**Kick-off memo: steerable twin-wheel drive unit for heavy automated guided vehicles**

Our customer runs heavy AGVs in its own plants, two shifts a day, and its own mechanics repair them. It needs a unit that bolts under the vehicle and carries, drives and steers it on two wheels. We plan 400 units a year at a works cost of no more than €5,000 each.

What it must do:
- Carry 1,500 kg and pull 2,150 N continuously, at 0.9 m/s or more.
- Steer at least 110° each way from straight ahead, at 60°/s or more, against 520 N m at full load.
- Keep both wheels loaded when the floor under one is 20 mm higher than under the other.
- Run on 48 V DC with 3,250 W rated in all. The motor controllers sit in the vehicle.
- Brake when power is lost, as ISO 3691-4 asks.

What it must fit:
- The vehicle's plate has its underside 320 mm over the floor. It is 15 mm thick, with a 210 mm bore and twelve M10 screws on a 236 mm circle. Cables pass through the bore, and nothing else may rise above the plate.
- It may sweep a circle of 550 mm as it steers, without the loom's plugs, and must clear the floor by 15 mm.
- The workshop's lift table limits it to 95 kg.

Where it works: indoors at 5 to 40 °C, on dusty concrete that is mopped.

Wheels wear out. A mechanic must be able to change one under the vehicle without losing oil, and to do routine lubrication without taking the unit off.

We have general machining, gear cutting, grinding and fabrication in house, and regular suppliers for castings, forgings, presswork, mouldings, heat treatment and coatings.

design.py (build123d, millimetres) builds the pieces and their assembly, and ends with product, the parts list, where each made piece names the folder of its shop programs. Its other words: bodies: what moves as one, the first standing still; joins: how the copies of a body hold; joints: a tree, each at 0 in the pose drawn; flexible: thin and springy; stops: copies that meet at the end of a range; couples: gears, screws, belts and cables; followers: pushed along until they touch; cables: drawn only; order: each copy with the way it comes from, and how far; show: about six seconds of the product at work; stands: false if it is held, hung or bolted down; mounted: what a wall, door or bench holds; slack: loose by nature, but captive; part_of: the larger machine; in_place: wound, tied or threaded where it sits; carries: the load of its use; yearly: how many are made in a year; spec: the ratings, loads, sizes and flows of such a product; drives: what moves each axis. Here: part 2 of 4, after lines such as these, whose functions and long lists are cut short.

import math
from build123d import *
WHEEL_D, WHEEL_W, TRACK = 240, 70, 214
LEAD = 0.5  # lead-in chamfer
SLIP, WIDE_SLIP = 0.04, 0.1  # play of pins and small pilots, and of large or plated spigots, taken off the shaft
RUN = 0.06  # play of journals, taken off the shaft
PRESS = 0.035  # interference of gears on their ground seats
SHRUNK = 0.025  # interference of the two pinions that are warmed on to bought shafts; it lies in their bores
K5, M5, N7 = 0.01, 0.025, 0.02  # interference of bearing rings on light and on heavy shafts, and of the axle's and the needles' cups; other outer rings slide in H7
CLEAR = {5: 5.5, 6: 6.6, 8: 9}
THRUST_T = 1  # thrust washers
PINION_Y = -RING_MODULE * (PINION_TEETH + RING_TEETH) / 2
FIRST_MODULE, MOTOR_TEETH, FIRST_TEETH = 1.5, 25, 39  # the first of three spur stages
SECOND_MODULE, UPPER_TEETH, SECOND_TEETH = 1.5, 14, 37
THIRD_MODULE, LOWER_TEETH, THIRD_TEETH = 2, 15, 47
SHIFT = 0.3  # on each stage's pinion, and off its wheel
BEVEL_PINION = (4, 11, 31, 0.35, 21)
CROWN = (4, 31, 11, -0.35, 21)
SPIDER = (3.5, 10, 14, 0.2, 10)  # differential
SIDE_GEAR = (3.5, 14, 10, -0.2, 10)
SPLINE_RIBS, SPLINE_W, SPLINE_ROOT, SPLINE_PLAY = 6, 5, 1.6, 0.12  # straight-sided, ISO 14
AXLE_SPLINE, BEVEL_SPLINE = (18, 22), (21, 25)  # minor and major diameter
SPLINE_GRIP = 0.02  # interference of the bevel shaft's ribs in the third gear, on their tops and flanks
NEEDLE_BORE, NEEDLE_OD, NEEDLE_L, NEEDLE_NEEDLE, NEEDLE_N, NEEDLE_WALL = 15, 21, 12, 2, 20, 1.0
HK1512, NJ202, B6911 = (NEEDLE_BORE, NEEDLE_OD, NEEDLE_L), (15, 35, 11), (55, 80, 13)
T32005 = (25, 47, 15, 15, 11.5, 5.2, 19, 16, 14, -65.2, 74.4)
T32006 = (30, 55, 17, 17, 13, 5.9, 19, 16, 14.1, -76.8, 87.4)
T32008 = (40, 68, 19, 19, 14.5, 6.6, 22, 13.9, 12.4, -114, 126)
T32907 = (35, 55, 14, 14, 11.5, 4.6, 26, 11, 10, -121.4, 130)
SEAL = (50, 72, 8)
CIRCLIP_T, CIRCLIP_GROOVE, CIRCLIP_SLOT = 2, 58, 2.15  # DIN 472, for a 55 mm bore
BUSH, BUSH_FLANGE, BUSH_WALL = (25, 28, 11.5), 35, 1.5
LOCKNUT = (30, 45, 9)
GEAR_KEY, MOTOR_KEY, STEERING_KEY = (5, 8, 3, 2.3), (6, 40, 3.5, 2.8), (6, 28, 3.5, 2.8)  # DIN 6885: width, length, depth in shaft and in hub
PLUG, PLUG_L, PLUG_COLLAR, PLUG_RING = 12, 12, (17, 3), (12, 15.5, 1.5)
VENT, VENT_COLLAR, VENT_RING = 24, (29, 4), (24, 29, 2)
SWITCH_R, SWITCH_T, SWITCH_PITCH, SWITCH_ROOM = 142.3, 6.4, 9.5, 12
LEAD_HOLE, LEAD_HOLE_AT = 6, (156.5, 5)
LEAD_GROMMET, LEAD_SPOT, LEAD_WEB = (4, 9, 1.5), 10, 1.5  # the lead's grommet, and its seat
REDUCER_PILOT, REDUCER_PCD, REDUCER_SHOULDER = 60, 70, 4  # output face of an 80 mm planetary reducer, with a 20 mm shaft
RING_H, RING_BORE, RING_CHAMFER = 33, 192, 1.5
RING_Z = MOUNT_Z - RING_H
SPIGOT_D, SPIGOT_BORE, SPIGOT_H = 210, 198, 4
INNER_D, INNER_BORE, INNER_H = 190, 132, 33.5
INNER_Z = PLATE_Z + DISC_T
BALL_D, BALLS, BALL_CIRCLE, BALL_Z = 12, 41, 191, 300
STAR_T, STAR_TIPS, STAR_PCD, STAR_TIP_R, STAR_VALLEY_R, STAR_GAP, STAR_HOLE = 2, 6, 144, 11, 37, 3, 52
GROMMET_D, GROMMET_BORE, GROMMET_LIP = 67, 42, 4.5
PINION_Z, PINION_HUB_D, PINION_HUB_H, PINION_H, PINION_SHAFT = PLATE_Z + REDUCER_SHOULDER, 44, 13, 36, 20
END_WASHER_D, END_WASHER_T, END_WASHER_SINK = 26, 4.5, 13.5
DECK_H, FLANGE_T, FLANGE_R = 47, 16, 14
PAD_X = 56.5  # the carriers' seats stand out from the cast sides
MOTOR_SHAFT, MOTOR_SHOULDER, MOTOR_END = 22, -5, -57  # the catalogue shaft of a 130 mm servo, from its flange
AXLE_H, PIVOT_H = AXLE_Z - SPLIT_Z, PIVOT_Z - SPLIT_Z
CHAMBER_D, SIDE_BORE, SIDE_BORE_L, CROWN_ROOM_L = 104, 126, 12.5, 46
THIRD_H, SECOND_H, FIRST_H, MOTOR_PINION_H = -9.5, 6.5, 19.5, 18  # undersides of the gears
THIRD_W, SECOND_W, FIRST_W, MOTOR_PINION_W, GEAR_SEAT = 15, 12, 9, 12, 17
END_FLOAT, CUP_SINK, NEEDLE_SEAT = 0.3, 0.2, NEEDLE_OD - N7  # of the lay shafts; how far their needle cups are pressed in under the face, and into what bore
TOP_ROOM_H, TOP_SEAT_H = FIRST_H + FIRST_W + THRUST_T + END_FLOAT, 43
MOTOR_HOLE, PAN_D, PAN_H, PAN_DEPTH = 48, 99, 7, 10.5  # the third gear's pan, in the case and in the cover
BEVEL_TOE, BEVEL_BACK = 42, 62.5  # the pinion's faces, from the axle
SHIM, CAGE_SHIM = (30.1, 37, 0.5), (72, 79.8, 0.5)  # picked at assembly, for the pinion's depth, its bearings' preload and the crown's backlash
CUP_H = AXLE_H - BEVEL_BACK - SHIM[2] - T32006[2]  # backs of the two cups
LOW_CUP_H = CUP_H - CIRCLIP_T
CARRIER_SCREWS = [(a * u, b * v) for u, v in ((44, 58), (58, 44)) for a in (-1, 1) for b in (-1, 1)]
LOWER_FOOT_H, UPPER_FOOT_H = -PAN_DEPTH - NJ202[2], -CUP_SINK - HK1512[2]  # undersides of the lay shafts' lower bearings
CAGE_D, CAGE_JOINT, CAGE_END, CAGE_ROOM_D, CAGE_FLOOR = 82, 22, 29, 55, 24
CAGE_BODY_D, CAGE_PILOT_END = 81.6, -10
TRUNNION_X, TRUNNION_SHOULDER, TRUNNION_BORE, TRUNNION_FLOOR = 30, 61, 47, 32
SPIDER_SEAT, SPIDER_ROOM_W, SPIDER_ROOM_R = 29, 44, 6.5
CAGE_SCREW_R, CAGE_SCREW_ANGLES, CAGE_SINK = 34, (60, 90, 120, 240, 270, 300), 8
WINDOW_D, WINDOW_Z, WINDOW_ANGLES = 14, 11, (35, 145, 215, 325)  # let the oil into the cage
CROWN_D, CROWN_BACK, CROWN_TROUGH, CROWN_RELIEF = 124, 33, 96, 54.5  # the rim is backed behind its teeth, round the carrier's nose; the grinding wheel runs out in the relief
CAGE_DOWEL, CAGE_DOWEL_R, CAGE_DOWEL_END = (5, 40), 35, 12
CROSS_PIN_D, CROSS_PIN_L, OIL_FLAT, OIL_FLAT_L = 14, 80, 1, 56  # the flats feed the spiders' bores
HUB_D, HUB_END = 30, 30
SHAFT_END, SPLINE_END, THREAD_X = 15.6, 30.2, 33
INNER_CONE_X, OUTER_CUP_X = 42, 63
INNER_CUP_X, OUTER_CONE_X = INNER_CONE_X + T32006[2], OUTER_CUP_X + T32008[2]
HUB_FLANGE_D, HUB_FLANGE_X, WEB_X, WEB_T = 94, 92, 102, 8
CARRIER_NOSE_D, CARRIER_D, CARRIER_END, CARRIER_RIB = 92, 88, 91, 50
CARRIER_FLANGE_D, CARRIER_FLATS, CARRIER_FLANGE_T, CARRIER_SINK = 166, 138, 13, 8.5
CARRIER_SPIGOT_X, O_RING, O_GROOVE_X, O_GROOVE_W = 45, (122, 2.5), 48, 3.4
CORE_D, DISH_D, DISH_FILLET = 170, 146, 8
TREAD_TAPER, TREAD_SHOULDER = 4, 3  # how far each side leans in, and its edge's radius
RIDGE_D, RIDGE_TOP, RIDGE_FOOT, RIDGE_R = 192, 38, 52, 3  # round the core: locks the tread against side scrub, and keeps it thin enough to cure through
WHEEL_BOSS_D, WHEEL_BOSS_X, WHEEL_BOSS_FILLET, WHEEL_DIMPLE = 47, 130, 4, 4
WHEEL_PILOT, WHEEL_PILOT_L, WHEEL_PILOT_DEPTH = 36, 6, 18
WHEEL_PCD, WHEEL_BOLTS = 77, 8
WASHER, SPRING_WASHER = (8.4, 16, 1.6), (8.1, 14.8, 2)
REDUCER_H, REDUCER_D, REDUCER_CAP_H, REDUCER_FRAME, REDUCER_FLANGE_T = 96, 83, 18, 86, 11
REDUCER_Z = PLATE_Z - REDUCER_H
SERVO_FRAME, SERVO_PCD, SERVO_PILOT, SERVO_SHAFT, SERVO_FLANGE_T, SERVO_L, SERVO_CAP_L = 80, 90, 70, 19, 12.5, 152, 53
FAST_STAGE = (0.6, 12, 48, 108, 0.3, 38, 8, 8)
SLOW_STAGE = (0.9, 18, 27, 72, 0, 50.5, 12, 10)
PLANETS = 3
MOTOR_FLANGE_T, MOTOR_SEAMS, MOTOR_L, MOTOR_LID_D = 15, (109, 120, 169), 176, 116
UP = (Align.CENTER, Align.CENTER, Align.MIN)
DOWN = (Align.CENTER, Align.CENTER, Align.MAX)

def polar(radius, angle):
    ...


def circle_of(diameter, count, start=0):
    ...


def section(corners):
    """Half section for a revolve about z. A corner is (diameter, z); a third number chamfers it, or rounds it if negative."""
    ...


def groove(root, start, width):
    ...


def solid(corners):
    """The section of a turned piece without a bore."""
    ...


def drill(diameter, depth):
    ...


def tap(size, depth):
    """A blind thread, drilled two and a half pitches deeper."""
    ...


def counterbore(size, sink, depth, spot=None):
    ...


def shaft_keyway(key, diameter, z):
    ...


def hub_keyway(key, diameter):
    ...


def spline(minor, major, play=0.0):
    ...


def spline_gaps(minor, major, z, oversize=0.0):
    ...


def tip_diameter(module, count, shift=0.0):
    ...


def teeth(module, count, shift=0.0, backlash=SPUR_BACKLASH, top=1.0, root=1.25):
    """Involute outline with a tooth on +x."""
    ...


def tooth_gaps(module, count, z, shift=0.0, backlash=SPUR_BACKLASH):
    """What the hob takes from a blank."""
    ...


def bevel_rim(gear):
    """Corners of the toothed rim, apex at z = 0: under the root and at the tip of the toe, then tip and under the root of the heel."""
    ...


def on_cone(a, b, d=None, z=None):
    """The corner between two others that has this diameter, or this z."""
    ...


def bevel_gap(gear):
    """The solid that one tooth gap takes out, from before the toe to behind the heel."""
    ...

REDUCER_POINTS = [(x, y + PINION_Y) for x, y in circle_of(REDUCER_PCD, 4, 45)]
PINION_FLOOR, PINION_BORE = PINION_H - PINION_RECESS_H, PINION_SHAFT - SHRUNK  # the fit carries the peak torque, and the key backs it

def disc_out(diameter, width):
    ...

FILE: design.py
def spur_gear(module, count, width):
    with BuildPart() as gear:
        revolve(section(disc_out(tip_diameter(module, count, -SHIFT), width) + disc_out(GEAR_SEAT, width)[::-1]), Axis.Z)
        extrude(hub_keyway(GEAR_KEY, GEAR_SEAT), width, dir=(0, 0, 1), mode=Mode.SUBTRACT)
        extrude(tooth_gaps(module, count, 0, -SHIFT), width, dir=(0, 0, 1), mode=Mode.SUBTRACT)
    return gear.part


FIRST_GEAR, SECOND_GEAR = (FIRST_MODULE, FIRST_TEETH, FIRST_W), (SECOND_MODULE, SECOND_TEETH, SECOND_W)


def make_first_gear():
    return spur_gear(*FIRST_GEAR)


def make_second_gear():
    return spur_gear(*SECOND_GEAR)


MOTOR_HUB_D, MOTOR_PINION_L, MOTOR_PINION_BORE = 34, DECK_H + MOTOR_SHOULDER - MOTOR_PINION_H, MOTOR_SHAFT - SHRUNK  # the hub reaches up to the shaft's shoulder
MOTOR_PINION_OUT = [*disc_out(tip_diameter(FIRST_MODULE, MOTOR_TEETH, SHIFT), MOTOR_PINION_W), (MOTOR_HUB_D, MOTOR_PINION_W), (MOTOR_HUB_D, MOTOR_PINION_L, LEAD)]
MOTOR_PINION_IN = disc_out(MOTOR_PINION_BORE, MOTOR_PINION_L)
HUB_SCREW, HUB_SCREW_L, HUB_SCREW_Z = 5, 6, (MOTOR_PINION_W + MOTOR_PINION_L) / 2  # a set screw, square to the key, keeps the pinion on the hanging shaft


def make_motor_pinion():
    with BuildPart() as pinion:
        revolve(section(MOTOR_PINION_OUT + MOTOR_PINION_IN[::-1]), Axis.Z)
        extrude(hub_keyway(MOTOR_KEY, MOTOR_SHAFT), MOTOR_PINION_L, dir=(0, 0, 1), mode=Mode.SUBTRACT)
        extrude(tooth_gaps(FIRST_MODULE, MOTOR_TEETH, 0, SHIFT), MOTOR_PINION_W, dir=(0, 0, 1), mode=Mode.SUBTRACT)
        with Locations(Plane((0, MOTOR_HUB_D / 2, HUB_SCREW_Z), z_dir=(0, 1, 0))):
            drill(HUB_SCREW, MOTOR_HUB_D / 2)
    return pinion.part


# The third gear is a bell: its rim, which alone is hardened, stands round the case's boss, and its hub carries the lower cone
BELL_D, BELL_BORE, BELL_FOOT, BELL_FLOOR, CONE_SHOULDER, CONE_SEAT = 75, 66, -20.5, -17.5, 41, T32907[0] + K5
BELL_HUB_H, LOW_CONE_H, BELL_SPLINE_H = CUP_H - SHIM[2], LOW_CUP_H - T32907[2], (BELL_FOOT + END_WASHER_T, -7)
BELL_SPLINE = (BEVEL_SPLINE[0] + SPLINE_PLAY, BEVEL_SPLINE[1])  # clear at the roots only: the hub is pressed on the shaft's ribs, as it carries a bearing and its torque reverses
THIRD_TIP, THIRD_TOP = tip_diameter(THIRD_MODULE, THIRD_TEETH, -SHIFT), THIRD_H + THIRD_W
THIRD_OUT = [(BELL_D, BELL_FOOT, 1), (BELL_D, THIRD_H, -1), (THIRD_TIP, THIRD_H, LEAD), (THIRD_TIP, THIRD_TOP, LEAD)]
THIRD_TROUGH = [(BELL_BORE, THIRD_TOP, LEAD), (BELL_BORE, BELL_FLOOR), (CONE_SHOULDER, BELL_FLOOR), (CONE_SHOULDER, LOW_CONE_H), (CONE_SEAT, LOW_CONE_H), (CONE_SEAT, BELL_HUB_H, LEAD)]
THIRD_IN = [(END_WASHER_D + 1, BELL_FOOT, LEAD), (END_WASHER_D + 1, BELL_SPLINE_H[0]), *((BELL_SPLINE[0], h) for h in BELL_SPLINE_H),
            (T32006[0], BELL_SPLINE_H[1]), (T32006[0], BELL_HUB_H, LEAD)]


def make_third_gear():
    with BuildPart() as gear:
        revolve(section(THIRD_OUT + THIRD_TROUGH + THIRD_IN[::-1]), Axis.Z)
        extrude(spline(*BELL_SPLINE), BELL_FOOT, mode=Mode.SUBTRACT)
        extrude(tooth_gaps(THIRD_MODULE, THIRD_TEETH, THIRD_H, -SHIFT), THIRD_W, dir=(0, 0, 1), mode=Mode.SUBTRACT)
    return gear.part


JOURNAL, FOOT_SEAT, TIGHT_SEAT, WASHER_SHOULDER, FOOT_SHOULDER = HK1512[0], NJ202[0] + K5, GEAR_SEAT + PRESS, 18, 21  # the needles run on the hardened shafts
LAY_WASHER_D, TOP_BEARING_H = 28, TOP_ROOM_H + CUP_SINK
REAR_TEETH_H, FRONT_TEETH_H = (SECOND_H - 0.5, FIRST_H), (THIRD_H - 0.5, SECOND_H)
REAR_TIP, FRONT_TIP = tip_diameter(SECOND_MODULE, UPPER_TEETH, SHIFT), tip_diameter(THIRD_MODULE, LOWER_TEETH, SHIFT)
REAR_SHAFT_OUT = [(JOURNAL, UPPER_FOOT_H + END_FLOAT, LEAD), (JOURNAL, THRUST_T), (WASHER_SHOULDER, THRUST_T), (WASHER_SHOULDER, REAR_TEETH_H[0]), (REAR_TIP, REAR_TEETH_H[0], LEAD),
                  (REAR_TIP, FIRST_H, LEAD), (TIGHT_SEAT, FIRST_H), (TIGHT_SEAT, FIRST_H + FIRST_W, 0.3), (JOURNAL, FIRST_H + FIRST_W), (JOURNAL, TOP_BEARING_H + HK1512[2], LEAD)]
FRONT_SHAFT_OUT = [(FOOT_SEAT, LOWER_FOOT_H, LEAD), (FOOT_SEAT, -PAN_DEPTH), (FOOT_SHOULDER, -PAN_DEPTH), (FOOT_SHOULDER, FRONT_TEETH_H[0]), (FRONT_TIP, FRONT_TEETH_H[0], LEAD),
                   (FRONT_TIP, SECOND_H, LEAD), (TIGHT_SEAT, SECOND_H), (TIGHT_SEAT, SECOND_H + SECOND_W, 0.3), (JOURNAL, SECOND_H + SECOND_W), (JOURNAL, TOP_SEAT_H - END_FLOAT, LEAD)]
REAR_SHAFT = (REAR_SHAFT_OUT, SECOND_MODULE, UPPER_TEETH, REAR_TEETH_H, FIRST_H + FIRST_W / 2)
FRONT_SHAFT = (FRONT_SHAFT_OUT, THIRD_MODULE, LOWER_TEETH, FRONT_TEETH_H, SECOND_H + SECOND_W / 2)


def lay_shaft(corners, module, count, span, key_at):
    with BuildPart() as shaft:
        revolve(solid(corners), Axis.Z)
        extrude(shaft_keyway(GEAR_KEY, GEAR_SEAT, key_at), GEAR_KEY[0], mode=Mode.SUBTRACT)
        extrude(tooth_gaps(module, count, span[0], SHIFT), span[1] - span[0], dir=(0, 0, 1), mode=Mode.SUBTRACT)
    return shaft.part


def make_rear_lay_shaft():
    return lay_shaft(*REAR_SHAFT)


def make_front_lay_shaft():
    return lay_shaft(*FRONT_SHAFT)


# ======== Bevel stage and differential. Each has its origin where the axes meet, and lies along +z
def cut_bevel_teeth(gear):
    gap = bevel_gap(gear)
    with PolarLocations(0, gear[1]):
        add(gap, mode=Mode.SUBTRACT)


BEVEL_RIM, BEVEL_THREAD = bevel_rim(BEVEL_PINION), 13
BEVEL_SEAT_Z, BEVEL_SPLINE_Z, BEVEL_END = AXLE_H - CUP_H, AXLE_H - BELL_SPLINE_H[1] - 0.5, AXLE_H - BELL_SPLINE_H[0] - 0.5
UPPER_SEAT, BELL_PILOT, TRUNNION_D = T32006[0] + M5, T32006[0] - SLIP / 2, B6911[0] + M5
SPLINE_SEAT = BEVEL_SPLINE[1] + SPLINE_GRIP  # the ribs' ground tops; the program breaks their ends for a lead-in
BEVEL_SHAFT_OUT = [on_cone(*BEVEL_RIM[1:3], z=BEVEL_TOE), BEVEL_RIM[2], on_cone(*BEVEL_RIM[2:], z=BEVEL_BACK), (UPPER_SEAT, BEVEL_BACK), (UPPER_SEAT, BEVEL_SEAT_Z - 1), (BELL_PILOT, BEVEL_SEAT_Z),
                   (BELL_PILOT, BEVEL_SPLINE_Z, LEAD), (SPLINE_SEAT, BEVEL_SPLINE_Z), (SPLINE_SEAT, BEVEL_END, LEAD)]


def make_bevel_shaft():
    with BuildPart() as shaft:
        revolve(solid(BEVEL_SHAFT_OUT), Axis.Z)
        extrude(spline_gaps(*BEVEL_SPLINE, BEVEL_SPLINE_Z, SPLINE_GRIP), BEVEL_END - BEVEL_SPLINE_Z, dir=(0, 0, 1), mode=Mode.SUBTRACT)
        with Locations((0, 0, BEVEL_END)):
            tap(6, BEVEL_THREAD)
        cut_bevel_teeth(BEVEL_PINION)
    return shaft.part


TRUNNION_END = TRUNNION_X + B6911[2]
TRUNNION_OUT = [(TRUNNION_SHOULDER, CAGE_END), (TRUNNION_SHOULDER, TRUNNION_X), (TRUNNION_D, TRUNNION_X), (TRUNNION_D, TRUNNION_END, LEAD)]
TRUNNION_IN = [(HUB_D, CAGE_FLOOR, LEAD), (HUB_D, TRUNNION_FLOOR), (TRUNNION_BORE, TRUNNION_FLOOR), (TRUNNION_BORE, TRUNNION_END, LEAD)]
CROWN_RIM = bevel_rim(CROWN)
CROWN_RECESS = 50  # clears the side gear's back
CROWN_OUT = [CROWN_RIM[1], on_cone(*CROWN_RIM[1:3], d=CROWN_D), on_cone(*CROWN_RIM[2:], d=CROWN_D), CROWN_RIM[3], (CROWN_RIM[3][0], CROWN_BACK, 1), (CROWN_TROUGH, CROWN_BACK),
             (CROWN_TROUGH, CAGE_END), *TRUNNION_OUT[:2], (CROWN_RELIEF, TRUNNION_X), (CROWN_RELIEF, CROWN_BACK), (TRUNNION_D, CROWN_BACK), TRUNNION_OUT[3]]
CROWN_IN = [on_cone(*CROWN_RIM[:2], d=CAGE_D), (CAGE_D, CAGE_JOINT), (CROWN_RECESS, CAGE_JOINT), (CROWN_RECESS, CAGE_FLOOR), *TRUNNION_IN]
CAGE_POINTS = [polar(CAGE_SCREW_R, angle) for angle in CAGE_SCREW_ANGLES]
CAGE_DOWELS = circle_of(2 * CAGE_DOWEL_R, 2)


def make_crown_gear():
    with BuildPart() as crown:
        revolve(section(CROWN_OUT + CROWN_IN[::-1]), Axis.Z)
        with Locations((0, 0, CAGE_END)):
            with Locations(*CAGE_POINTS):
                drill(6, CAGE_END)
            with Locations(*CAGE_DOWELS):
                drill(CAGE_DOWEL[0], CAGE_END)
        cut_bevel_teeth(CROWN)
    return crown.part


CAGE_OUT = [(CAGE_D - SLIP, -CAGE_JOINT, 0.8), (CAGE_D - SLIP, CAGE_PILOT_END), (CAGE_BODY_D, CAGE_PILOT_END + 1), (CAGE_BODY_D, CAGE_END, LEAD), *TRUNNION_OUT]
CAGE_IN = [(CAGE_ROOM_D, -CAGE_JOINT, LEAD), (CAGE_ROOM_D, CAGE_FLOOR), *TRUNNION_IN]


def spider_room():
    with BuildSketch() as room:
        RectangleRounded(2 * SPIDER_SEAT, SPIDER_ROOM_W, SPIDER_ROOM_R)
    return room.sketch


def make_cage():
    with BuildPart() as cage:
        revolve(section(CAGE_OUT + CAGE_IN[::-1]), Axis.Z)
        extrude(Pos(0, 0, CAGE_FLOOR) * spider_room(), -CAGE_FLOOR - CAGE_JOINT, mode=Mode.SUBTRACT)
        with Locations(Plane.YZ.offset(CAGE_D / 2)):
            drill(CROSS_PIN_D, CAGE_D)
        with Locations(*[(x, y, TRUNNION_X) for x, y in CAGE_POINTS]):
            counterbore(6, TRUNNION_X - CAGE_END + CAGE_SINK, TRUNNION_X + CAGE_JOINT)
        with Locations(*[(x, y, CAGE_DOWEL_END + 1) for x, y in CAGE_DOWELS]):
            drill(CAGE_DOWEL[0], CAGE_DOWEL_END + 1 + CAGE_JOINT)
        with Locations(*[Plane((*polar(CAGE_D / 2, angle), WINDOW_Z), z_dir=(*polar(1, angle), 0)) for angle in WINDOW_ANGLES]):
            drill(WINDOW_D, CAGE_D / 2)
    return cage.part


SIDE_RIM, SPIDER_RIM = bevel_rim(SIDE_GEAR), bevel_rim(SPIDER)
SIDE_BACK, SPIDER_BACK = CAGE_FLOOR - THRUST_T, SPIDER_SEAT - THRUST_T
SIDE_OUT = [*SIDE_RIM[1:], (SIDE_RIM[3][0], SIDE_BACK), (HUB_D - RUN, SIDE_BACK), (HUB_D - RUN, HUB_END, LEAD)]
SIDE_IN = [SIDE_RIM[0], (AXLE_SPLINE[0] + SPLINE_PLAY, SIDE_RIM[0][1]), (AXLE_SPLINE[0] + SPLINE_PLAY, HUB_END, LEAD)]
SPIDER_OUT = [*SPIDER_RIM[1:], (SPIDER_RIM[3][0], SPIDER_BACK)]
SPIDER_IN = [SPIDER_RIM[0], (CROSS_PIN_D, SPIDER_RIM[0][1], LEAD), (CROSS_PIN_D, SPIDER_BACK, LEAD)]


def make_side_gear():
    with BuildPart() as gear:
        revolve(section(SIDE_OUT + SIDE_IN[::-1]), Axis.Z)
        extrude(spline(*AXLE_SPLINE, SPLINE_PLAY), HUB_END, dir=(0, 0, 1), mode=Mode.SUBTRACT)
        cut_bevel_teeth(SIDE_GEAR)
    return gear.part


def make_spider_gear():
    with BuildPart() as gear:
        revolve(section(SPIDER_OUT + SPIDER_IN[::-1]), Axis.Z)
        cut_bevel_teeth(SPIDER)
    return gear.part


CROSS_PIN_OUT = [(CROSS_PIN_D - RUN, -CROSS_PIN_L / 2, LEAD), (CROSS_PIN_D - RUN, CROSS_PIN_L / 2, LEAD)]
CROSS_PIN_HOLE = CAGE_DOWEL[0] + 0.2


def make_cross_pin():
    with BuildPart() as pin:
        revolve(solid(CROSS_PIN_OUT), Axis.Z)
        with Locations(Plane.YZ.offset(CROSS_PIN_D / 2)):
            with GridLocations(1, 2 * CAGE_DOWEL_R, 1, 2):
                drill(CROSS_PIN_HOLE, CROSS_PIN_D)
        with PolarLocations(CROSS_PIN_D / 2, 2):
            Box(2 * OIL_FLAT, CROSS_PIN_D, OIL_FLAT_L, mode=Mode.SUBTRACT)
    return pin.part


# ======== Axle and wheel. Carrier and half shaft count from the differential's centre, the wheel from its middle plane
CARRIER_FACE = PAD_X + CARRIER_FLANGE_T
SEAL_X = CARRIER_END - SEAL[2] - 0.5  # floor of the seal's bore
CARRIER_OUT = [(CARRIER_NOSE_D, TRUNNION_X, 1), (CARRIER_NOSE_D, CARRIER_SPIGOT_X), (SIDE_BORE - WIDE_SLIP, CARRIER_SPIGOT_X, 1), (SIDE_BORE - WIDE_SLIP, PAD_X), (CARRIER_FLANGE_D, PAD_X, LEAD),
               (CARRIER_FLANGE_D, CARRIER_FACE, LEAD), (CARRIER_D, CARRIER_FACE, -3), (CARRIER_D, CARRIER_END, 1)]
INNER_CUP_BORE, OUTER_CUP_BORE, SHIM_X = T32006[1] - N7, T32008[1] - N7, TRUNNION_END + CAGE_SHIM[2]
CARRIER_IN = [(B6911[1], TRUNNION_X, LEAD), (B6911[1], SHIM_X), (B6911[1] - 6, SHIM_X), (B6911[1] - 6, TRUNNION_END + 1.5), (INNER_CUP_BORE, TRUNNION_END + 1.5, LEAD),
              (INNER_CUP_BORE, INNER_CUP_X), (CARRIER_RIB, INNER_CUP_X), (CARRIER_RIB, OUTER_CUP_X - 1), (T32008[1] - 8, OUTER_CUP_X - 1), (T32008[1] - 8, OUTER_CUP_X),
              (OUTER_CUP_BORE, OUTER_CUP_X), (OUTER_CUP_BORE, SEAL_X, LEAD), (SEAL[1], SEAL_X), (SEAL[1], CARRIER_END, LEAD)]


def make_bearing_carrier():
    with BuildPart() as carrier:
        revolve(section(CARRIER_OUT + CARRIER_IN[::-1]), Axis.Z)
        revolve(groove(O_RING[0], O_GROOVE_X, O_GROOVE_W), Axis.Z, mode=Mode.SUBTRACT)
        Box(CARRIER_FLATS, CARRIER_FLATS, CARRIER_END, align=UP, mode=Mode.INTERSECT)
        with Locations(*[(x, y, CARRIER_FACE) for x, y in CARRIER_SCREWS]):
            counterbore(8, CARRIER_SINK, CARRIER_FLANGE_T)
    return carrier.part


INNER_SEAT, OUTER_SEAT = T32006[0] + K5, T32008[0] + M5  # the locknut must be able to shift the inner cone
THREAD_RELIEF = (27.7, INNER_CONE_X - 1, 3)  # root, start, width
HALF_SHAFT_OUT = [(AXLE_SPLINE[1], SHAFT_END, LEAD), (AXLE_SPLINE[1], THREAD_X), (LOCKNUT[0], THREAD_X, 1.2), (LOCKNUT[0], INNER_CONE_X), (INNER_SEAT, INNER_CONE_X + 1), (INNER_SEAT, OUTER_CUP_X - 1),
                  (OUTER_SEAT, OUTER_CUP_X - 1, 1), (OUTER_SEAT, OUTER_CONE_X), (SEAL[0], OUTER_CONE_X, 1), (SEAL[0], HUB_FLANGE_X), (HUB_FLANGE_D, HUB_FLANGE_X, LEAD), (HUB_FLANGE_D, WEB_X, LEAD),
                  (WHEEL_PILOT - WIDE_SLIP, WEB_X), (WHEEL_PILOT - WIDE_SLIP, WEB_X + WHEEL_PILOT_L, 1)]
WHEEL_POINTS = circle_of(WHEEL_PCD, WHEEL_BOLTS, 180 / WHEEL_BOLTS)
JACK_POINTS = circle_of(WHEEL_PCD, 2)


def make_half_shaft():
    with BuildPart() as shaft:
        revolve(solid(HALF_SHAFT_OUT), Axis.Z)
        revolve(groove(*THREAD_RELIEF), Axis.Z, mode=Mode.SUBTRACT)
        extrude(spline_gaps(*AXLE_SPLINE, SHAFT_END), SPLINE_END - SHAFT_END, dir=(0, 0, 1), mode=Mode.SUBTRACT)
        with Locations(*[(x, y, WEB_X) for x, y in WHEEL_POINTS]):
            drill(8, WEB_X - HUB_FLANGE_X)
    return shaft.part


WEB_IN, BOSS_TOP, RIM = WEB_X - TRACK / 2, WHEEL_BOSS_X - TRACK / 2, WHEEL_W / 2
WEB_OUT = WEB_IN + WEB_T
CORE_OUT = [(CORE_D, -RIM), (CORE_D, -RIDGE_FOOT / 2, -RIDGE_R), (RIDGE_D, -RIDGE_TOP / 2, -RIDGE_R), (RIDGE_D, RIDGE_TOP / 2, -RIDGE_R), (CORE_D, RIDGE_FOOT / 2, -RIDGE_R), (CORE_D, RIM)]
CORE_FRONT = [(DISH_D, RIM, 1), (DISH_D, WEB_OUT, -DISH_FILLET), (WHEEL_BOSS_D, WEB_OUT, -WHEEL_BOSS_FILLET), (WHEEL_BOSS_D, BOSS_TOP, 1)]
CORE_BACK = [(DISH_D, -RIM, 1), (DISH_D, WEB_IN, -DISH_FILLET), (WHEEL_PILOT, WEB_IN, 0.8), (WHEEL_PILOT, WEB_IN + WHEEL_PILOT_DEPTH)]


def make_wheel_core():
    with BuildPart() as core:
        revolve(section([*CORE_OUT, *CORE_FRONT, (WHEEL_DIMPLE, BOSS_TOP), (0, BOSS_TOP - WHEEL_DIMPLE / 2), (0, WEB_IN + WHEEL_PILOT_DEPTH), *CORE_BACK[::-1]]), Axis.Z)
        with Locations((0, 0, WEB_OUT)):
            with Locations(*WHEEL_POINTS):
                drill(CLEAR[8], WEB_T)
            with Locations(*JACK_POINTS):
                drill(6, WEB_T)
    return core.part


TREAD_OUT = [(WHEEL_D, TREAD_TAPER - RIM, -TREAD_SHOULDER), (WHEEL_D, RIM - TREAD_TAPER, -TREAD_SHOULDER)]


def make_tread():
    """Polyurethane, cured in a hot mould on the core's blasted and primed rim."""
    with BuildPart() as tread:
        revolve(section(TREAD_OUT + CORE_OUT[::-1]), Axis.Z)
    return tread.part


# ======== Standard parts
CAP_HEAD = {2: (3.8, 1.5), 3: (5.5, 2.5), 4: (7, 3), 5: (8.5, 4), 6: (10, 5), 8: (13, 6)}  # head diameter, key


def hex_socket(key, z, depth):
    with BuildSketch(Plane.XY.offset(z - depth)) as socket:
        RegularPolygon(key / 2, 6, major_radius=False)
    extrude(socket.sketch, depth, mode=Mode.SUBTRACT)


def make_cap_screw(size, length):
    head, key = CAP_HEAD[size]
    with BuildPart() as screw:
        revolve(solid([(size, -length, min(0.6, 0.12 * size)), (size, 0), (head, 0), (head, size, 0.1 * size)]), Axis.Z)
        hex_socket(key, size, 0.55 * size)
    return screw.part


def countersunk(size, length):
    return [(size, -length, 0.1 * size), (size, -0.62 * size), (2.24 * size, 0)]


def make_countersunk_screw(size, length, key):
    with BuildPart() as screw:
        revolve(solid(countersunk(size, length)), Axis.Z)
        hex_socket(key, 0, 0.43 * size)
    return screw.part


SET_SCREW_L = 20


def make_set_screw(size, length, socket):
    with BuildPart() as screw:
        revolve(solid([(size, -length, 0.6), (size, 0)]), Axis.Z)
        hex_socket(size / 2, 0, socket)
    return screw.part


def hexagon(across, z):
    with BuildSketch(Plane.XY.offset(z)) as outline:
        RegularPolygon(across / 2, 6, major_radius=False)
    return outline.sketch


def make_wheel_bolt():
    with BuildPart() as bolt:
        extrude(hexagon(13, 0), 5.3)
        revolve(solid([(12.8, 0), (15.4, 0.8), (15.4, 4.5), (12.8, 5.3)]), Axis.Z, mode=Mode.INTERSECT)
        revolve(solid([(8, -20, 0.6), (8, 0)]), Axis.Z)
    return bolt.part


def make_ring(bore, outside, height):
    """Washers, shims and spacers."""
    with BuildPart() as ring:
        Cylinder(outside / 2, height, align=UP)
        Cylinder(bore / 2, height, align=UP, mode=Mode.SUBTRACT)
    return ring.part


def make_spring_washer():
    with BuildPart() as washer:
        add(make_ring(*SPRING_WASHER))
        with Locations(Location((SPRING_WASHER[1] / 2, 0, 1), (30, 0, 0))):
            Box(SPRING_WASHER[1] / 2, 0.5, 8, mode=Mode.SUBTRACT)
    return washer.part


def make_dowel(diameter, length):
    with BuildPart() as dowel:
        revolve(solid([(diameter, 0, 0.1 * diameter), (diameter, length, 0.1 * diameter)]), Axis.Z)
    return dowel.part


def make_spring_pin(diameter, length):
    with BuildPart() as pin:
        revolve(section([(0.6 * diameter, 0), (diameter, 0, 0.1 * diameter), (diameter, length, 0.1 * diameter), (0.6 * diameter, length)]), Axis.Z)
        Box(diameter, 0.12 * diameter, length, align=(Align.MIN, Align.CENTER, Align.MIN), mode=Mode.SUBTRACT)
    return pin.part


def make_key(key):
    with BuildPart() as part:
        with BuildSketch():
            SlotOverall(key[1], key[0])
        extrude(amount=key[0])
        chamfer(part.edges().filter_by(Plane.XY), 0.3)
    return part.part


def make_ball():
    with BuildPart() as ball:
        Sphere(BALL_D / 2)
    return ball.part


def make_o_ring(bore, cord):
    with BuildPart() as ring:
        Torus((bore + cord) / 2, cord / 2)
    return ring.part


def make_bearing_inner(size):
    """The inner ring with its balls."""
    bore, outside, width = size
    with BuildPart() as ring:
        revolve(section([(bore, 0, LEAD), (bore, width, LEAD), (0.7 * bore + 0.3 * outside, width), (0.7 * bore + 0.3 * outside, 0)]), Axis.Z)
        with Locations((0, 0, width / 2)):
            with PolarLocations((bore + outside) / 4, int(3.3 * (bore + outside) / (outside - bore))):
                Sphere(0.14 * (outside - bore), rotation=(0, 90, 0))
    return ring.part


def make_bearing_outer(size):
    bore, outside, width = size
    with BuildPart() as ring:
        revolve(section([(outside, 0, LEAD), (outside, width, LEAD), (0.32 * bore + 0.68 * outside, width), (0.32 * bore + 0.68 * outside, 0)]), Axis.Z)
        with Locations((0, 0, width / 2)):
            Torus((bore + outside) / 4, 0.14 * (outside - bore) + 0.02, mode=Mode.SUBTRACT)
    return ring.part


def make_needle_cup():
    with BuildPart() as cup:
        Cylinder(NEEDLE_OD / 2, NEEDLE_L)
        fillet(cup.edges().filter_by(GeomType.CIRCLE), 0.8 * NEEDLE_WALL)  # drawn and rolled over
        Cylinder(NEEDLE_OD / 2 - NEEDLE_WALL, NEEDLE_L - 2 * NEEDLE_WALL, mode=Mode.SUBTRACT)
        Cylinder(NEEDLE_BORE / 2 + 0.2 * NEEDLE_NEEDLE, NEEDLE_L, mode=Mode.SUBTRACT)  # the lips keep the cage in
    return Pos(0, 0, NEEDLE_L / 2) * cup.part

def make_needle_needles():
    middle, room = (NEEDLE_BORE + NEEDLE_NEEDLE) / 2, NEEDLE_L - 2 * NEEDLE_WALL
    with BuildPart() as needles:
        Cylinder(middle + 0.25 * NEEDLE_NEEDLE, room - 0.2)  # the cage
        Cylinder(middle - 0.2 * NEEDLE_NEEDLE, room, mode=Mode.SUBTRACT)
        with PolarLocations(middle, NEEDLE_N):
            Cylinder(NEEDLE_NEEDLE / 2 - 0.01, room - 0.4 * NEEDLE_NEEDLE - 0.6)
    return Pos(0, 0, NEEDLE_L / 2) * needles.part


ROLLER_RACES, ROLLER_RIBS, ROLLER_L, ROLLERS = (19.3, 30.3), (21.9, 27.9), 6, 11


def make_roller_inner():
    """The inner ring with its rollers; its one rib lies on top, and carries the shaft's weight."""
    bore, _, width = NJ202
    rib = (width + ROLLER_L) / 2
    with BuildPart() as ring:
        revolve(section([(bore, 0, LEAD), (ROLLER_RACES[0], 0, LEAD), (ROLLER_RACES[0], rib), (ROLLER_RIBS[0], rib), (ROLLER_RIBS[0], width), (bore, width, LEAD)]), Axis.Z)
        with Locations((0, 0, width / 2)):
            with PolarLocations(sum(ROLLER_RACES) / 4 - 0.05, ROLLERS):
                Cylinder((ROLLER_RACES[1] - ROLLER_RACES[0]) / 4 + 0.03, ROLLER_L)
    return ring.part


def make_roller_outer():
    _, outside, width = NJ202
    with BuildPart() as ring:
        revolve(section([(ROLLER_RIBS[1], 0), (outside, 0, LEAD), (outside, width, LEAD), (ROLLER_RIBS[1], width)]), Axis.Z)
        with Locations((0, 0, width / 2)):
            Cylinder(ROLLER_RACES[1] / 2, ROLLER_L + 0.04, mode=Mode.SUBTRACT)
    return ring.part


def make_circlip():
    """Sprung into its groove; it thins toward its lugs."""
    outer, back, lug, gap = CIRCLIP_GROOVE / 2, 5, 6.8, 8
    with BuildPart() as ring:
        with BuildSketch():
            Circle(outer)
            with Locations((0, -0.2 * back)):
                Circle(outer - 0.8 * back, mode=Mode.SUBTRACT)
            with Locations((0, -outer)):
                Rectangle(gap + 12, 2 * lug)
                Rectangle(gap, 4 * lug, mode=Mode.SUBTRACT)
            Circle(outer, mode=Mode.INTERSECT)
            with Locations(*[(side * (gap / 2 + 2.8), lug - outer - 2.6) for side in (-1, 1)]):
                Circle(1.25, mode=Mode.SUBTRACT)
        extrude(amount=CIRCLIP_T)
    return ring.part


def make_taper_cup(size):
    _, outside, _, _, width, _, _, angle, _, apex, _ = size
    mouth = [2 * (z - apex) * math.tan(math.radians(angle)) + 0.08 for z in (0, width)]
    with BuildPart() as cup:
        revolve(section([(outside, 0, 0.6), (outside, width), (mouth[1], width), (mouth[0], 0)]), Axis.Z)
    return cup.part


def make_taper_cone(size):
    """The inner ring with its rollers."""
    bore, _, total, width, _, roller, count, angle, lean, apex, reach = size
    half, length = math.radians(angle - lean), 0.68 * width
    low, high = total - 0.87 * width, total - 0.19 * width
    small, large = (2 * (z - apex) * math.tan(math.radians(lean) - half) + 0.3 for z in (low, high))
    with BuildPart() as cone:
        revolve(section([(bore, total - width, LEAD), (small + 0.24 * roller, total - width), (small + 0.24 * roller, low), (small, low), (large, high),
                         (large + 0.7 * roller, high), (large + 0.7 * roller, total), (bore, total, 0.6)]), Axis.Z)
        with Locations(*[Rot(0, 0, 360 * k / count) * Pos(0, 0, apex) * Rot(0, lean, 0) * Pos(0, 0, reach) for k in range(count)]):
            Cone((reach - length / 2) * math.tan(half), (reach + length / 2) * math.tan(half), length)
    return cone.part


def make_shaft_seal():
    """The air side lies on z = 0."""
    bore, outside, width = SEAL
    with BuildPart() as seal:
        revolve(section([(outside, 0, 0.8), (outside, width, 0.8), (outside - 6, width), (outside - 6, 2.2), (bore + 4.8, 2.2), (bore + 4, 3.4), (bore + 5.6, 5), (bore + 5.6, 7),
                         (bore + 3.7, 7.6), (bore, 5.8), (bore + 3.2, 2.2), (bore, 0.8), (bore, 0.3), (bore + 3.5, 0)]), Axis.Z)
    return seal.part


def make_pivot_bush():
    bore, outside, length = BUSH
    with BuildPart() as bush:
        revolve(section([(bore, BUSH_WALL - length), (outside, BUSH_WALL - length, 0.4), (outside, 0), (BUSH_FLANGE, 0), (BUSH_FLANGE, BUSH_WALL), (bore, BUSH_WALL, -1.3)]), Axis.Z)
    return bush.part


def make_locknut():
    bore, outside, width = LOCKNUT
    with BuildPart() as nut:
        revolve(section([(bore, 0, LEAD), (outside, 0, LEAD), (outside, width - 2), (outside - 7, width), (bore, width, LEAD)]), Axis.Z)
        with PolarLocations(outside / 2, 4):
            Box(4, 5, width, align=UP, mode=Mode.SUBTRACT)
    return nut.part


PLUG_OUT = [(PLUG, -PLUG_L, 1), (PLUG, 0), (PLUG_COLLAR[0], 0), (*PLUG_COLLAR, LEAD)]


def make_oil_plug():
    with BuildPart() as plug:
        revolve(solid(PLUG_OUT), Axis.Z)
        hex_socket(6, PLUG_COLLAR[1], 7)
    return plug.part


def make_drain_plug():
    with BuildPart() as plug:
        revolve(solid(PLUG_OUT), Axis.Z)
        extrude(hexagon(13, PLUG_COLLAR[1]), 6)
    return plug.part


def make_vent_plug():
    with BuildPart() as plug:
        revolve(solid([(VENT, -PLUG_L, 1), (VENT, 0), (VENT_COLLAR[0], 0), (*VENT_COLLAR, LEAD)]), Axis.Z)
        extrude(hexagon(17, VENT_COLLAR[1]), 8)
        with Locations((0, 0, 9)):
            drill(8, PLUG_L + 9)
            Cylinder(1, 20, rotation=(90, 0, 0), mode=Mode.SUBTRACT)
    return plug.part


def make_grease_nipple():
    """An elbow; its head points to +x."""
    with BuildPart() as nipple:
        revolve(solid([(6, -5.5, 0.6), (6, 0)]), Axis.Z)
        extrude(Rot(0, 0, 30) * hexagon(9, 0), 12.5)
        with Locations(Plane((0, 0, 8), z_dir=(1, 0, 0))):
            add(revolve(solid([(6, 0), (6, 4.5), (4.9, 5.9), (4.9, 7.3), (6.5, 8.3), (6.5, 9.4), (3.2, 12)]), Axis.Z, mode=Mode.PRIVATE))
            with Locations((0, 0, 12)):
                drill(2, 0.5)
                with Locations((0, 0, -0.9)):
                    Sphere(0.9)  # the ball that closes it
        with Locations((0, 0, 8)):
            drill(2.5, 13.5)
    return nipple.part


LIP = 0.3  # how far the ring's seals are bent by the faces that they run on


def make_upper_seal():
    """Sits in the outer ring's rebate; its lip lies on the inner ring."""
    with BuildPart() as seal:
        revolve(section([(SPIGOT_BORE, 0, LEAD), (SPIGOT_BORE, 4), (RING_BORE, 4, -2), (INNER_D - 6, 0.6), (INNER_D - 6, -LIP), (INNER_D - 4, -LIP), (RING_BORE, 1.6), (RING_BORE + 1, 0)]), Axis.Z)
    return seal.part


def make_lower_seal():
    """Sits round the inner ring's foot; its lip lies under the outer ring."""
    gap = RING_Z - INNER_Z
    with BuildPart() as seal:
        revolve(section([(INNER_D, 0.5), (INNER_D + 4, 0.5), (RING_BORE + 8, gap - 0.6), (RING_BORE + 8, gap + LIP), (RING_BORE + 6, gap + LIP), (INNER_D + 3, 1.8), (INNER_D + 2, gap - 0.4), (INNER_D, gap - 0.4)]), Axis.Z)
    return seal.part


def make_grommet():
    with BuildPart() as grommet:
        revolve(section([(GROMMET_BORE, -3, -1), (STAR_HOLE + 6, -3, -1), (STAR_HOLE + 6, 0), (STAR_HOLE, 0), (STAR_HOLE, STAR_T), (GROMMET_D, STAR_T),
                         (GROMMET_D, STAR_T + GROMMET_LIP, -4), (GROMMET_BORE, STAR_T + GROMMET_LIP, -1)]), Axis.Z)
    return grommet.part


def make_lead_grommet():
    bore, outside, flange = LEAD_GROMMET
    with BuildPart() as grommet:
        revolve(section([(bore, flange, -0.3), (outside, flange, -0.6), (outside, 0, -0.6), (LEAD_HOLE, 0), (LEAD_HOLE, -LEAD_WEB), (outside, -LEAD_WEB, -0.6), (outside, -LEAD_WEB - flange, -0.6),
                         (bore, -LEAD_WEB - flange, -0.3)]), Axis.Z)
    return grommet.part


def make_p_clip(bore, reach, band, width, hole):
    """The cable runs along y, and the screw stands at +x."""
    with BuildPart() as clip:
        with BuildSketch(Plane.XZ):
            Rectangle(reach + width / 2, 2 * band, align=Align.MIN)
            with Locations((0, bore / 2 + band)):
                Circle(bore / 2 + band)
                Circle(bore / 2, mode=Mode.SUBTRACT)
        extrude(amount=width / 2, both=True)
        fillet(clip.edges().filter_by(Axis.Z).group_by(Axis.X)[-1], 0.4 * width)
        with Locations((reach, 0, 2 * band)):
            drill(hole, 2 * band)
    return clip.part


# Limit switch: the origin lies between its holes, the lever at +y, hinged at -x
SWITCH_L, SWITCH_H, SWITCH_FOOT = 19.8, 10.2, 2.9
LEVER_HINGE, LEVER_L, LEVER_W, LEVER_LIFT, ROLLER_D, ROLLER_RISE = (-8.6, 7.6, SWITCH_T / 2), 16, 3.6, 12.5, 4.8, 3.4
TERMINAL_X, TERMINAL_L = (-8, 0.8, 8), 6.4


def make_switch_case():
    with BuildPart() as case:
        with Locations((0, SWITCH_H / 2 - SWITCH_FOOT)):
            Box(SWITCH_L, SWITCH_H, SWITCH_T, align=UP)
        chamfer(case.edges().filter_by(Axis.Z), 0.4)
        with Locations((-SWITCH_PITCH / 2, 0, SWITCH_T), (SWITCH_PITCH / 2, 0, SWITCH_T)):
            drill(2.35, SWITCH_T)
        with Locations((-2.5, SWITCH_H - SWITCH_FOOT - 1.4, SWITCH_T / 2)):
            Box(2.9, 2.8, 2.1, mode=Mode.SUBTRACT)
        with Locations(LEVER_HINGE):
            Cylinder(0.65, LEVER_W + 0.2, mode=Mode.SUBTRACT)
    return case.part


def make_switch_lever():
    with BuildPart() as lever:
        with Locations(Location(LEVER_HINGE, (0, 0, LEVER_LIFT))):
            Cylinder(0.6, LEVER_W)
            Box(LEVER_L, 0.3, LEVER_W, align=(Align.MIN, Align.CENTER, Align.CENTER))
            with Locations(*[(LEVER_L, ROLLER_RISE / 2 + 0.3, side * (LEVER_W / 2 - 0.15)) for side in (-1, 1)]):
                Box(2, ROLLER_RISE + 0.9, 0.3)
            with Locations((LEVER_L, ROLLER_RISE)):
                Cylinder(ROLLER_D / 2, LEVER_W - 0.6)
                Cylinder(0.6, LEVER_W + 0.4)
        with Locations(Location((-2.5, 7.6, SWITCH_T / 2), (90, 0, 0))):
            Cylinder(1, 2.55)  # the plunger
    return lever.part


def make_switch_terminals():
    with BuildPart() as tabs:
        with Locations(*[(x, -SWITCH_FOOT - TERMINAL_L / 2, SWITCH_T / 2) for x in TERMINAL_X]):
            Box(0.5, TERMINAL_L, 3.2)
    return tabs.part


PLUG_NOSE = 22  # the thread that the cap is screwed on


def make_power_plug():
    """The cable enters at z = 0."""
    with BuildPart() as plug:
        revolve(solid([(22, 19), (23.5, 54), (28, 54), (28, 57), (23, 57), (23, 60), (28, 60), (28, 63), (PLUG_NOSE, 63), (PLUG_NOSE, 72)]), Axis.Z)
    return plug.part


def make_plug_gland():
    with BuildPart() as gland:
        extrude(hexagon(24, 0), 15)
        revolve(solid([(14, 0), (27, 4, -3), (27, 15)]), Axis.Z, mode=Mode.INTERSECT)
        revolve(solid([(28, 15, 1), (28, 19, 1)]), Axis.Z)
    return gland.part


def make_plug_cap():
    with BuildPart() as cap:
        revolve(solid([(29, 65, LEAD), (29, 74, -1.5), (7, 74), (7, 76, LEAD)]), Axis.Z)
        with Locations((0, 0, 65)):
            with PolarLocations(14.4, 6):
                Cylinder(0.8, 7.5, align=UP)  # grip ribs
            Cylinder(PLUG_NOSE / 2, 7, align=UP, mode=Mode.SUBTRACT)
    return cap.part


def make_cable_tie():
    with BuildPart() as tie:
        Cylinder(10.5, 2.5)
        with Locations((11.5, 0)):
            Box(4, 4.5, 4.5)
        Cylinder(9.5, 4.5, mode=Mode.SUBTRACT)
    return tie.part


def make_encoder_plug():
    with BuildPart() as plug:
        with BuildSketch(Plane.XZ):
            Polygon((-5, 0), (5, 0), (5, 5), (9.5, 8), (9.5, 16), (7.5, 17), (7.5, 24), (9.5, 25), (9.5, 37), (-9.5, 37), (-9.5, 25), (-7.5, 24), (-7.5, 17), (-9.5, 16), (-9.5, 8), (-5, 5), align=None)
        extrude(amount=6, both=True)
        with Locations((0, 0, 17.5)):
            Box(18, 6, 6, align=UP)  # latch buttons
        add(make_encoder_plug_shell(), mode=Mode.SUBTRACT)
    return plug.part


def make_encoder_plug_shell():
    with BuildPart() as shell:
        with Locations((0, 0, 37)):
            Box(12, 6.5, 16)
            Box(11, 5.5, 8, align=UP, mode=Mode.SUBTRACT)
        with Locations((0, 0, 30)):
            Box(15, 9, 6)  # its shield can, which the body is moulded round
    return shell.part


# ======== Steering reducer, bought. All its parts count from the motor's face
REDUCER_BODY_H = REDUCER_H - REDUCER_CAP_H
REDUCER_ROOM, REDUCER_NECK, REDUCER_NECK_Z, REDUCER_SCREW_Z, CASE_SCREW, CASE_SCREW_SINK = 68, 74, 66.5, 71, (4, 10), 0.8
CASE_SCREWS = [Plane((x, y, REDUCER_SCREW_Z), z_dir=(x, y, 0)).location for x, y in circle_of(REDUCER_D - 2 * CASE_SCREW_SINK, 4)]
B6006, INPUT_BEARING_Z = (30, 55, 13), 22
OUTPUT_CUP_Z = (81.5, 82.5)  # two tapers, back to back, take the pinion's 4.1 kN, and 5.5 kN at the drive's limit
OUTPUT_CONE_Z = (OUTPUT_CUP_Z[0] - T32005[2], OUTPUT_CUP_Z[1] + T32005[2])
CLAMP_X, CLAMP_SEAT, CLAMP_Z, CLAMP_WAY = 14, 5, 16, 9  # the input hub's screw, and the hole that it is reached by
SERVO_POINTS = circle_of(SERVO_PCD, 4, 45)
OUTPUT_SHOULDER, OUTPUT_END = PINION_Z - REDUCER_Z, PINION_Z + PINION_FLOOR - 0.5 - REDUCER_Z
OUTPUT_KEY_Z = (OUTPUT_SHOULDER + OUTPUT_END) / 2
PLANET_BACKLASH = 0.05


def planet_circle(stage):
    return stage[0] * (stage[1] + stage[2])


def make_reducer_body():
    with BuildPart() as body:
        Box(REDUCER_FRAME, REDUCER_FRAME, REDUCER_FLANGE_T, align=UP)
        chamfer(body.edges().filter_by(Axis.Z), 4.5)
        Cylinder(REDUCER_D / 2, REDUCER_BODY_H, align=UP)
        revolve(solid([(SERVO_PILOT, 0), (SERVO_PILOT, 4), (B6006[1] - 5, 4), (B6006[1] - 5, INPUT_BEARING_Z), (B6006[1], INPUT_BEARING_Z), (B6006[1], FAST_STAGE[5] - 1),
                       (60, FAST_STAGE[5] - 1), (60, REDUCER_NECK_Z), (REDUCER_NECK, REDUCER_NECK_Z), (REDUCER_NECK, REDUCER_BODY_H)]), Axis.Z, mode=Mode.SUBTRACT)
        for module, _, _, ring, shift, z, width, _ in (FAST_STAGE, SLOW_STAGE):  # the internal gears
            extrude(Pos(0, 0, z - 1) * teeth(module, ring, -shift, -PLANET_BACKLASH, 1.2, 1.05), width + 2, dir=(0, 0, 1), mode=Mode.SUBTRACT)
        with Locations((0, 0, SLOW_STAGE[5] - 1)):
            drill(REDUCER_ROOM, SLOW_STAGE[5] - FAST_STAGE[5] - FAST_STAGE[6] - 2)
        with Locations(*[(x, y, REDUCER_FLANGE_T) for x, y in SERVO_POINTS]):
            drill(6, REDUCER_FLANGE_T)
        with Locations(Plane((CLAMP_X, REDUCER_D / 2, CLAMP_Z), z_dir=(0, 1, 0))):
            drill(CLAMP_WAY, REDUCER_D / 2)
        with Locations(*CASE_SCREWS):
            add(revolve(solid([*countersunk(*CASE_SCREW), (2.24 * CASE_SCREW[0], 2)]), Axis.Z, mode=Mode.PRIVATE), mode=Mode.SUBTRACT)
    return body.part


def make_reducer_flange():
    cup, mouth = T32005[1], OUTPUT_CUP_Z[0] - T32005[4]
    with BuildPart() as flange:
        revolve(section([(REDUCER_NECK, REDUCER_NECK_Z), (REDUCER_NECK, REDUCER_BODY_H), (REDUCER_D + 1, REDUCER_BODY_H, LEAD), (REDUCER_D + 1, REDUCER_H, LEAD), (REDUCER_PILOT - SLIP, REDUCER_H),
                         (REDUCER_PILOT - SLIP, REDUCER_H + 5, LEAD), (cup + 1, REDUCER_H + 5), (cup + 1, OUTPUT_SHOULDER - 0.5), (32.4, OUTPUT_SHOULDER - 0.5), (32.4, OUTPUT_CONE_Z[1] + 0.5),
                         (cup, OUTPUT_CONE_Z[1] + 0.5), (cup, OUTPUT_CUP_Z[1]), (cup - 6, OUTPUT_CUP_Z[1]), (cup - 6, OUTPUT_CUP_Z[0]), (cup, OUTPUT_CUP_Z[0]), (cup, mouth), (60, mouth),
                         (60, REDUCER_NECK_Z)]), Axis.Z)
        with Locations(*[(x, y - PINION_Y, REDUCER_H) for x, y in REDUCER_POINTS]):
            drill(6, 13)
        with Locations(*CASE_SCREWS):
            drill(*CASE_SCREW)
    return flange.part


def sun(stage):
    return Pos(0, 0, stage[5]) * teeth(stage[0], stage[1], stage[4], PLANET_BACKLASH, 0.95)


def planet_pins(stage):
    with Locations(*[(x, y, stage[5] - 0.1) for x, y in circle_of(planet_circle(stage), PLANETS)]):
        Cylinder(stage[7] / 2 - 0.02, stage[6] + 0.5, align=UP)
        Cylinder(stage[7] / 2 + 1, 0.7, align=DOWN)


def make_reducer_input():
    with BuildPart() as hub:
        revolve(solid([(42, CLAMP_Z - 7, LEAD), (42, CLAMP_Z + 5, LEAD), (B6006[0], CLAMP_Z + 5), (B6006[0], FAST_STAGE[5] - 1), (5.6, FAST_STAGE[5] - 1),
                       (5.6, FAST_STAGE[5])]), Axis.Z)
        extrude(Rot(0, 0, INPUT_TURN) * sun(FAST_STAGE), FAST_STAGE[6], dir=(0, 0, 1))
        Cylinder(SERVO_SHAFT / 2, 35.5, align=UP, mode=Mode.SUBTRACT)
        Box(22, 1.5, INPUT_BEARING_Z, align=(Align.MIN, Align.CENTER, Align.MIN), mode=Mode.SUBTRACT)  # the clamp's slit
        with Locations(Plane((CLAMP_X, 21, CLAMP_Z), z_dir=(0, 1, 0))):
            counterbore(5, 21 - CLAMP_SEAT, 21, CLAMP_WAY - 0.2)
            drill(5, 42)
    return hub.part


def make_reducer_carrier():
    with BuildPart() as carrier:
        revolve(solid([(50, FAST_STAGE[5] + FAST_STAGE[6] + 0.1), (50, SLOW_STAGE[5] - 1), (13, SLOW_STAGE[5] - 1), (13, SLOW_STAGE[5])]), Axis.Z)
        planet_pins(FAST_STAGE)
        extrude(sun(SLOW_STAGE), SLOW_STAGE[6], dir=(0, 0, 1))
    return carrier.part


def make_reducer_output():
    with BuildPart() as output:
        revolve(solid([(56, SLOW_STAGE[5] + SLOW_STAGE[6] + 0.1), (56, OUTPUT_CONE_Z[0] - 0.5), (32, OUTPUT_CONE_Z[0] - 0.5), (32, OUTPUT_CONE_Z[0]), (T32005[0], OUTPUT_CONE_Z[0]),
                       (T32005[0], OUTPUT_CONE_Z[1]), (32, OUTPUT_CONE_Z[1]), (32, OUTPUT_SHOULDER), (PINION_SHAFT, OUTPUT_SHOULDER), (PINION_SHAFT, OUTPUT_END, LEAD)]), Axis.Z)
        planet_pins(SLOW_STAGE)
        extrude(shaft_keyway(STEERING_KEY, PINION_SHAFT, OUTPUT_KEY_Z), STEERING_KEY[0], mode=Mode.SUBTRACT)
        with Locations((0, 0, OUTPUT_END)):
            drill(6, 15)
    return output.part


def make_planet(stage):
    with BuildPart() as planet:
        extrude(teeth(stage[0], stage[2], -stage[4], PLANET_BACKLASH, 0.95), stage[6], dir=(0, 0, 1))
        Cylinder(stage[7] / 2, stage[6], align=UP, mode=Mode.SUBTRACT)
    return planet.part


# ======== Servo motors, bought. Their parts count from the flange
def make_sealed_bearing(size):
    """A bearing inside a bought unit: both rings and their shields."""
    bore, outside, width = size
    step = (outside - bore) / 4
    with BuildPart() as bearing:
        revolve(section([(bore + 0.04, 0), (bore + step, 0), (bore + step, 1), (outside - step, 1), (outside - step, 0), (outside, 0), (outside, width), (outside - step, width),
                         (outside - step, width - 1), (bore + step, width - 1), (bore + step, width), (bore + 0.04, width)]), Axis.Z)
    return bearing.part


def make_stator(outside, bore, length):
    """Twelve poles with their coils."""
    depth = 0.3 * (outside - bore)
    with BuildPart() as stator:
        add(make_ring(outside - 0.25 * (outside - bore), outside, length))
        with PolarLocations(bore / 2, 12):
            Box(0.4 * (outside - bore), 0.12 * bore, length, align=(Align.MIN, Align.CENTER, Align.MIN))
            with Locations((1.5, 0, -6)):
                Box(depth, 0.26 * bore, length + 12, align=(Align.MIN, Align.CENTER, Align.MIN))
    return stator.part


def make_encoder_board(diameter):
    with BuildPart() as board:
        Cylinder(diameter / 2, 1.6, align=UP)
        Box(7, 7, 1.2, align=DOWN)  # the sensor chip, facing the magnet in the shaft's end
        with Locations((0, diameter / 3, 1.6)):
            Box(14, 5, 3.5, align=UP)
    return board.part


B6204, B6202, B6205 = (20, 47, 14), (15, 35, 11), (25, 52, 15)
SERVO_SEAM = SERVO_CAP_L - SERVO_L
SERVO_STATOR, SERVO_STATOR_Z, SERVO_BEARING_Z, SERVO_BOARD_Z, SERVO_OUTLET_Z = (72, 40, 48), -78, (-16, -98), -140, -72
SERVO_BRAKE_D, SERVO_BRAKE_H, SERVO_BRAKE_ROOM, SERVO_DISC_Z = 58, 30, (66, 32), -108  # the brake sits between the rear bearing and the encoder
SERVO_OUTLETS = [(4, -79), (4, -65)]  # power and encoder cable: x and z


def servo_outline(z):
    with BuildSketch(Plane.XY.offset(z)) as outline:
        Rectangle(SERVO_FRAME, SERVO_FRAME)
        with PolarLocations(0, 4):
            with Locations((SERVO_FRAME / 2, SERVO_FRAME / 2)):
                Rectangle(20, 20, mode=Mode.SUBTRACT)
            with Locations((SERVO_FRAME / 2, 25), (SERVO_FRAME / 2, -25)):
                Circle(1.8, mode=Mode.SUBTRACT)
        with Locations(*SERVO_POINTS):
            Circle(6, mode=Mode.SUBTRACT)
    return outline.sketch


def make_steering_motor_frame():
    with BuildPart() as frame:
        Box(SERVO_FRAME, SERVO_FRAME, SERVO_FLANGE_T, align=DOWN)
        chamfer(frame.edges().filter_by(Axis.Z), 4)
        chamfer(frame.edges().group_by(Axis.Z)[0], LEAD)
        extrude(servo_outline(SERVO_SEAM), -SERVO_SEAM - SERVO_FLANGE_T)
        revolve(solid([(SERVO_PILOT - SLIP, 0), (SERVO_PILOT - SLIP, 3, LEAD)]), Axis.Z)
        revolve(solid([(B6202[1], SERVO_SEAM), (B6202[1], SERVO_BEARING_Z[1] + B6202[2]), (SERVO_STATOR[0], SERVO_BEARING_Z[1] + B6202[2]), (SERVO_STATOR[0], SERVO_BEARING_Z[0]),
                       (B6204[1], SERVO_BEARING_Z[0]), (B6204[1], SERVO_BEARING_Z[0] + B6204[2]), (B6204[0] + 1, SERVO_BEARING_Z[0] + B6204[2]), (B6204[0] + 1, 3)]), Axis.Z, mode=Mode.SUBTRACT)
        with Locations(*SERVO_POINTS):
            drill(CLEAR[6], SERVO_FLANGE_T)
        with Locations((SERVO_OUTLETS[0][0], SERVO_FRAME / 2 + 2, SERVO_OUTLET_Z)):
            Box(24, 8, 30)  # cable outlet
        for x in (-24, 24):
            with Locations((x, -SERVO_FRAME / 2, -5)):
                Box(6, 4, 6, mode=Mode.SUBTRACT)  # windows of the tie screws
    return frame.part


def make_steering_motor_cap():
    with BuildPart() as cap:
        extrude(servo_outline(-SERVO_L), SERVO_CAP_L - 0.4)
        with Locations((0, 0, SERVO_SEAM)):
            Cylinder(38, 1, align=DOWN)
            drill(50, SERVO_CAP_L - 3)
            drill(*SERVO_BRAKE_ROOM)
    return cap.part


def make_steering_motor_brake():
    """Built like the traction motor's, and drawn released; it hangs from the frame's end."""
    low = SERVO_SEAM - SERVO_BRAKE_H
    with BuildPart() as brake:
        revolve(section([(18, low), (SERVO_BRAKE_D, low, 1), (SERVO_BRAKE_D, SERVO_SEAM), (24, SERVO_SEAM), (24, SERVO_DISC_Z + 5.1), (46, SERVO_DISC_Z + 5.1), (46, SERVO_DISC_Z - 0.1), (18, SERVO_DISC_Z - 0.1)]), Axis.Z)
        revolve(section([(28, low + 5), (48, low + 5), (48, SERVO_DISC_Z - 4), (28, SERVO_DISC_Z - 4)]), Axis.Z, mode=Mode.SUBTRACT)
    return brake.part


def make_steering_motor_rotor():
    low, high = SERVO_STATOR_Z, SERVO_STATOR_Z + SERVO_STATOR[2]
    with BuildPart() as rotor:
        revolve(solid([(8, SERVO_BOARD_Z + 2.5), (8, SERVO_SEAM - SERVO_BRAKE_H), (12, SERVO_SEAM - SERVO_BRAKE_H), (12, SERVO_DISC_Z), (44, SERVO_DISC_Z), (44, SERVO_DISC_Z + 5),
                       (12, SERVO_DISC_Z + 5), (12, SERVO_BEARING_Z[1]), (B6202[0], SERVO_BEARING_Z[1]), (B6202[0], SERVO_BEARING_Z[1] + B6202[2]), (19, SERVO_BEARING_Z[1] + B6202[2]), (19, low),
                       (SERVO_STATOR[1] - 1, low), (SERVO_STATOR[1] - 1, high), (25, high), (25, SERVO_BEARING_Z[0]), (B6204[0], SERVO_BEARING_Z[0]), (B6204[0], 4), (SERVO_SHAFT, 4), (SERVO_SHAFT, 35, LEAD)]), Axis.Z)
    return rotor.part


MOTOR_STATOR, MOTOR_STATOR_Z, MOTOR_BEARING_Z = (120, 70, 60), 32, (2, 105)
BRAKE_Z, BRAKE_DISC_Z, BRAKE_H, BRAKE_D, MOTOR_BOARD_Z = 120, 125, 36, 104, 163
MOTOR_KEY_Z = MOTOR_END + 5 + MOTOR_KEY[1] / 2
LID_SCREW, LID_SCREW_Z = (3, 8), MOTOR_L - 2.5
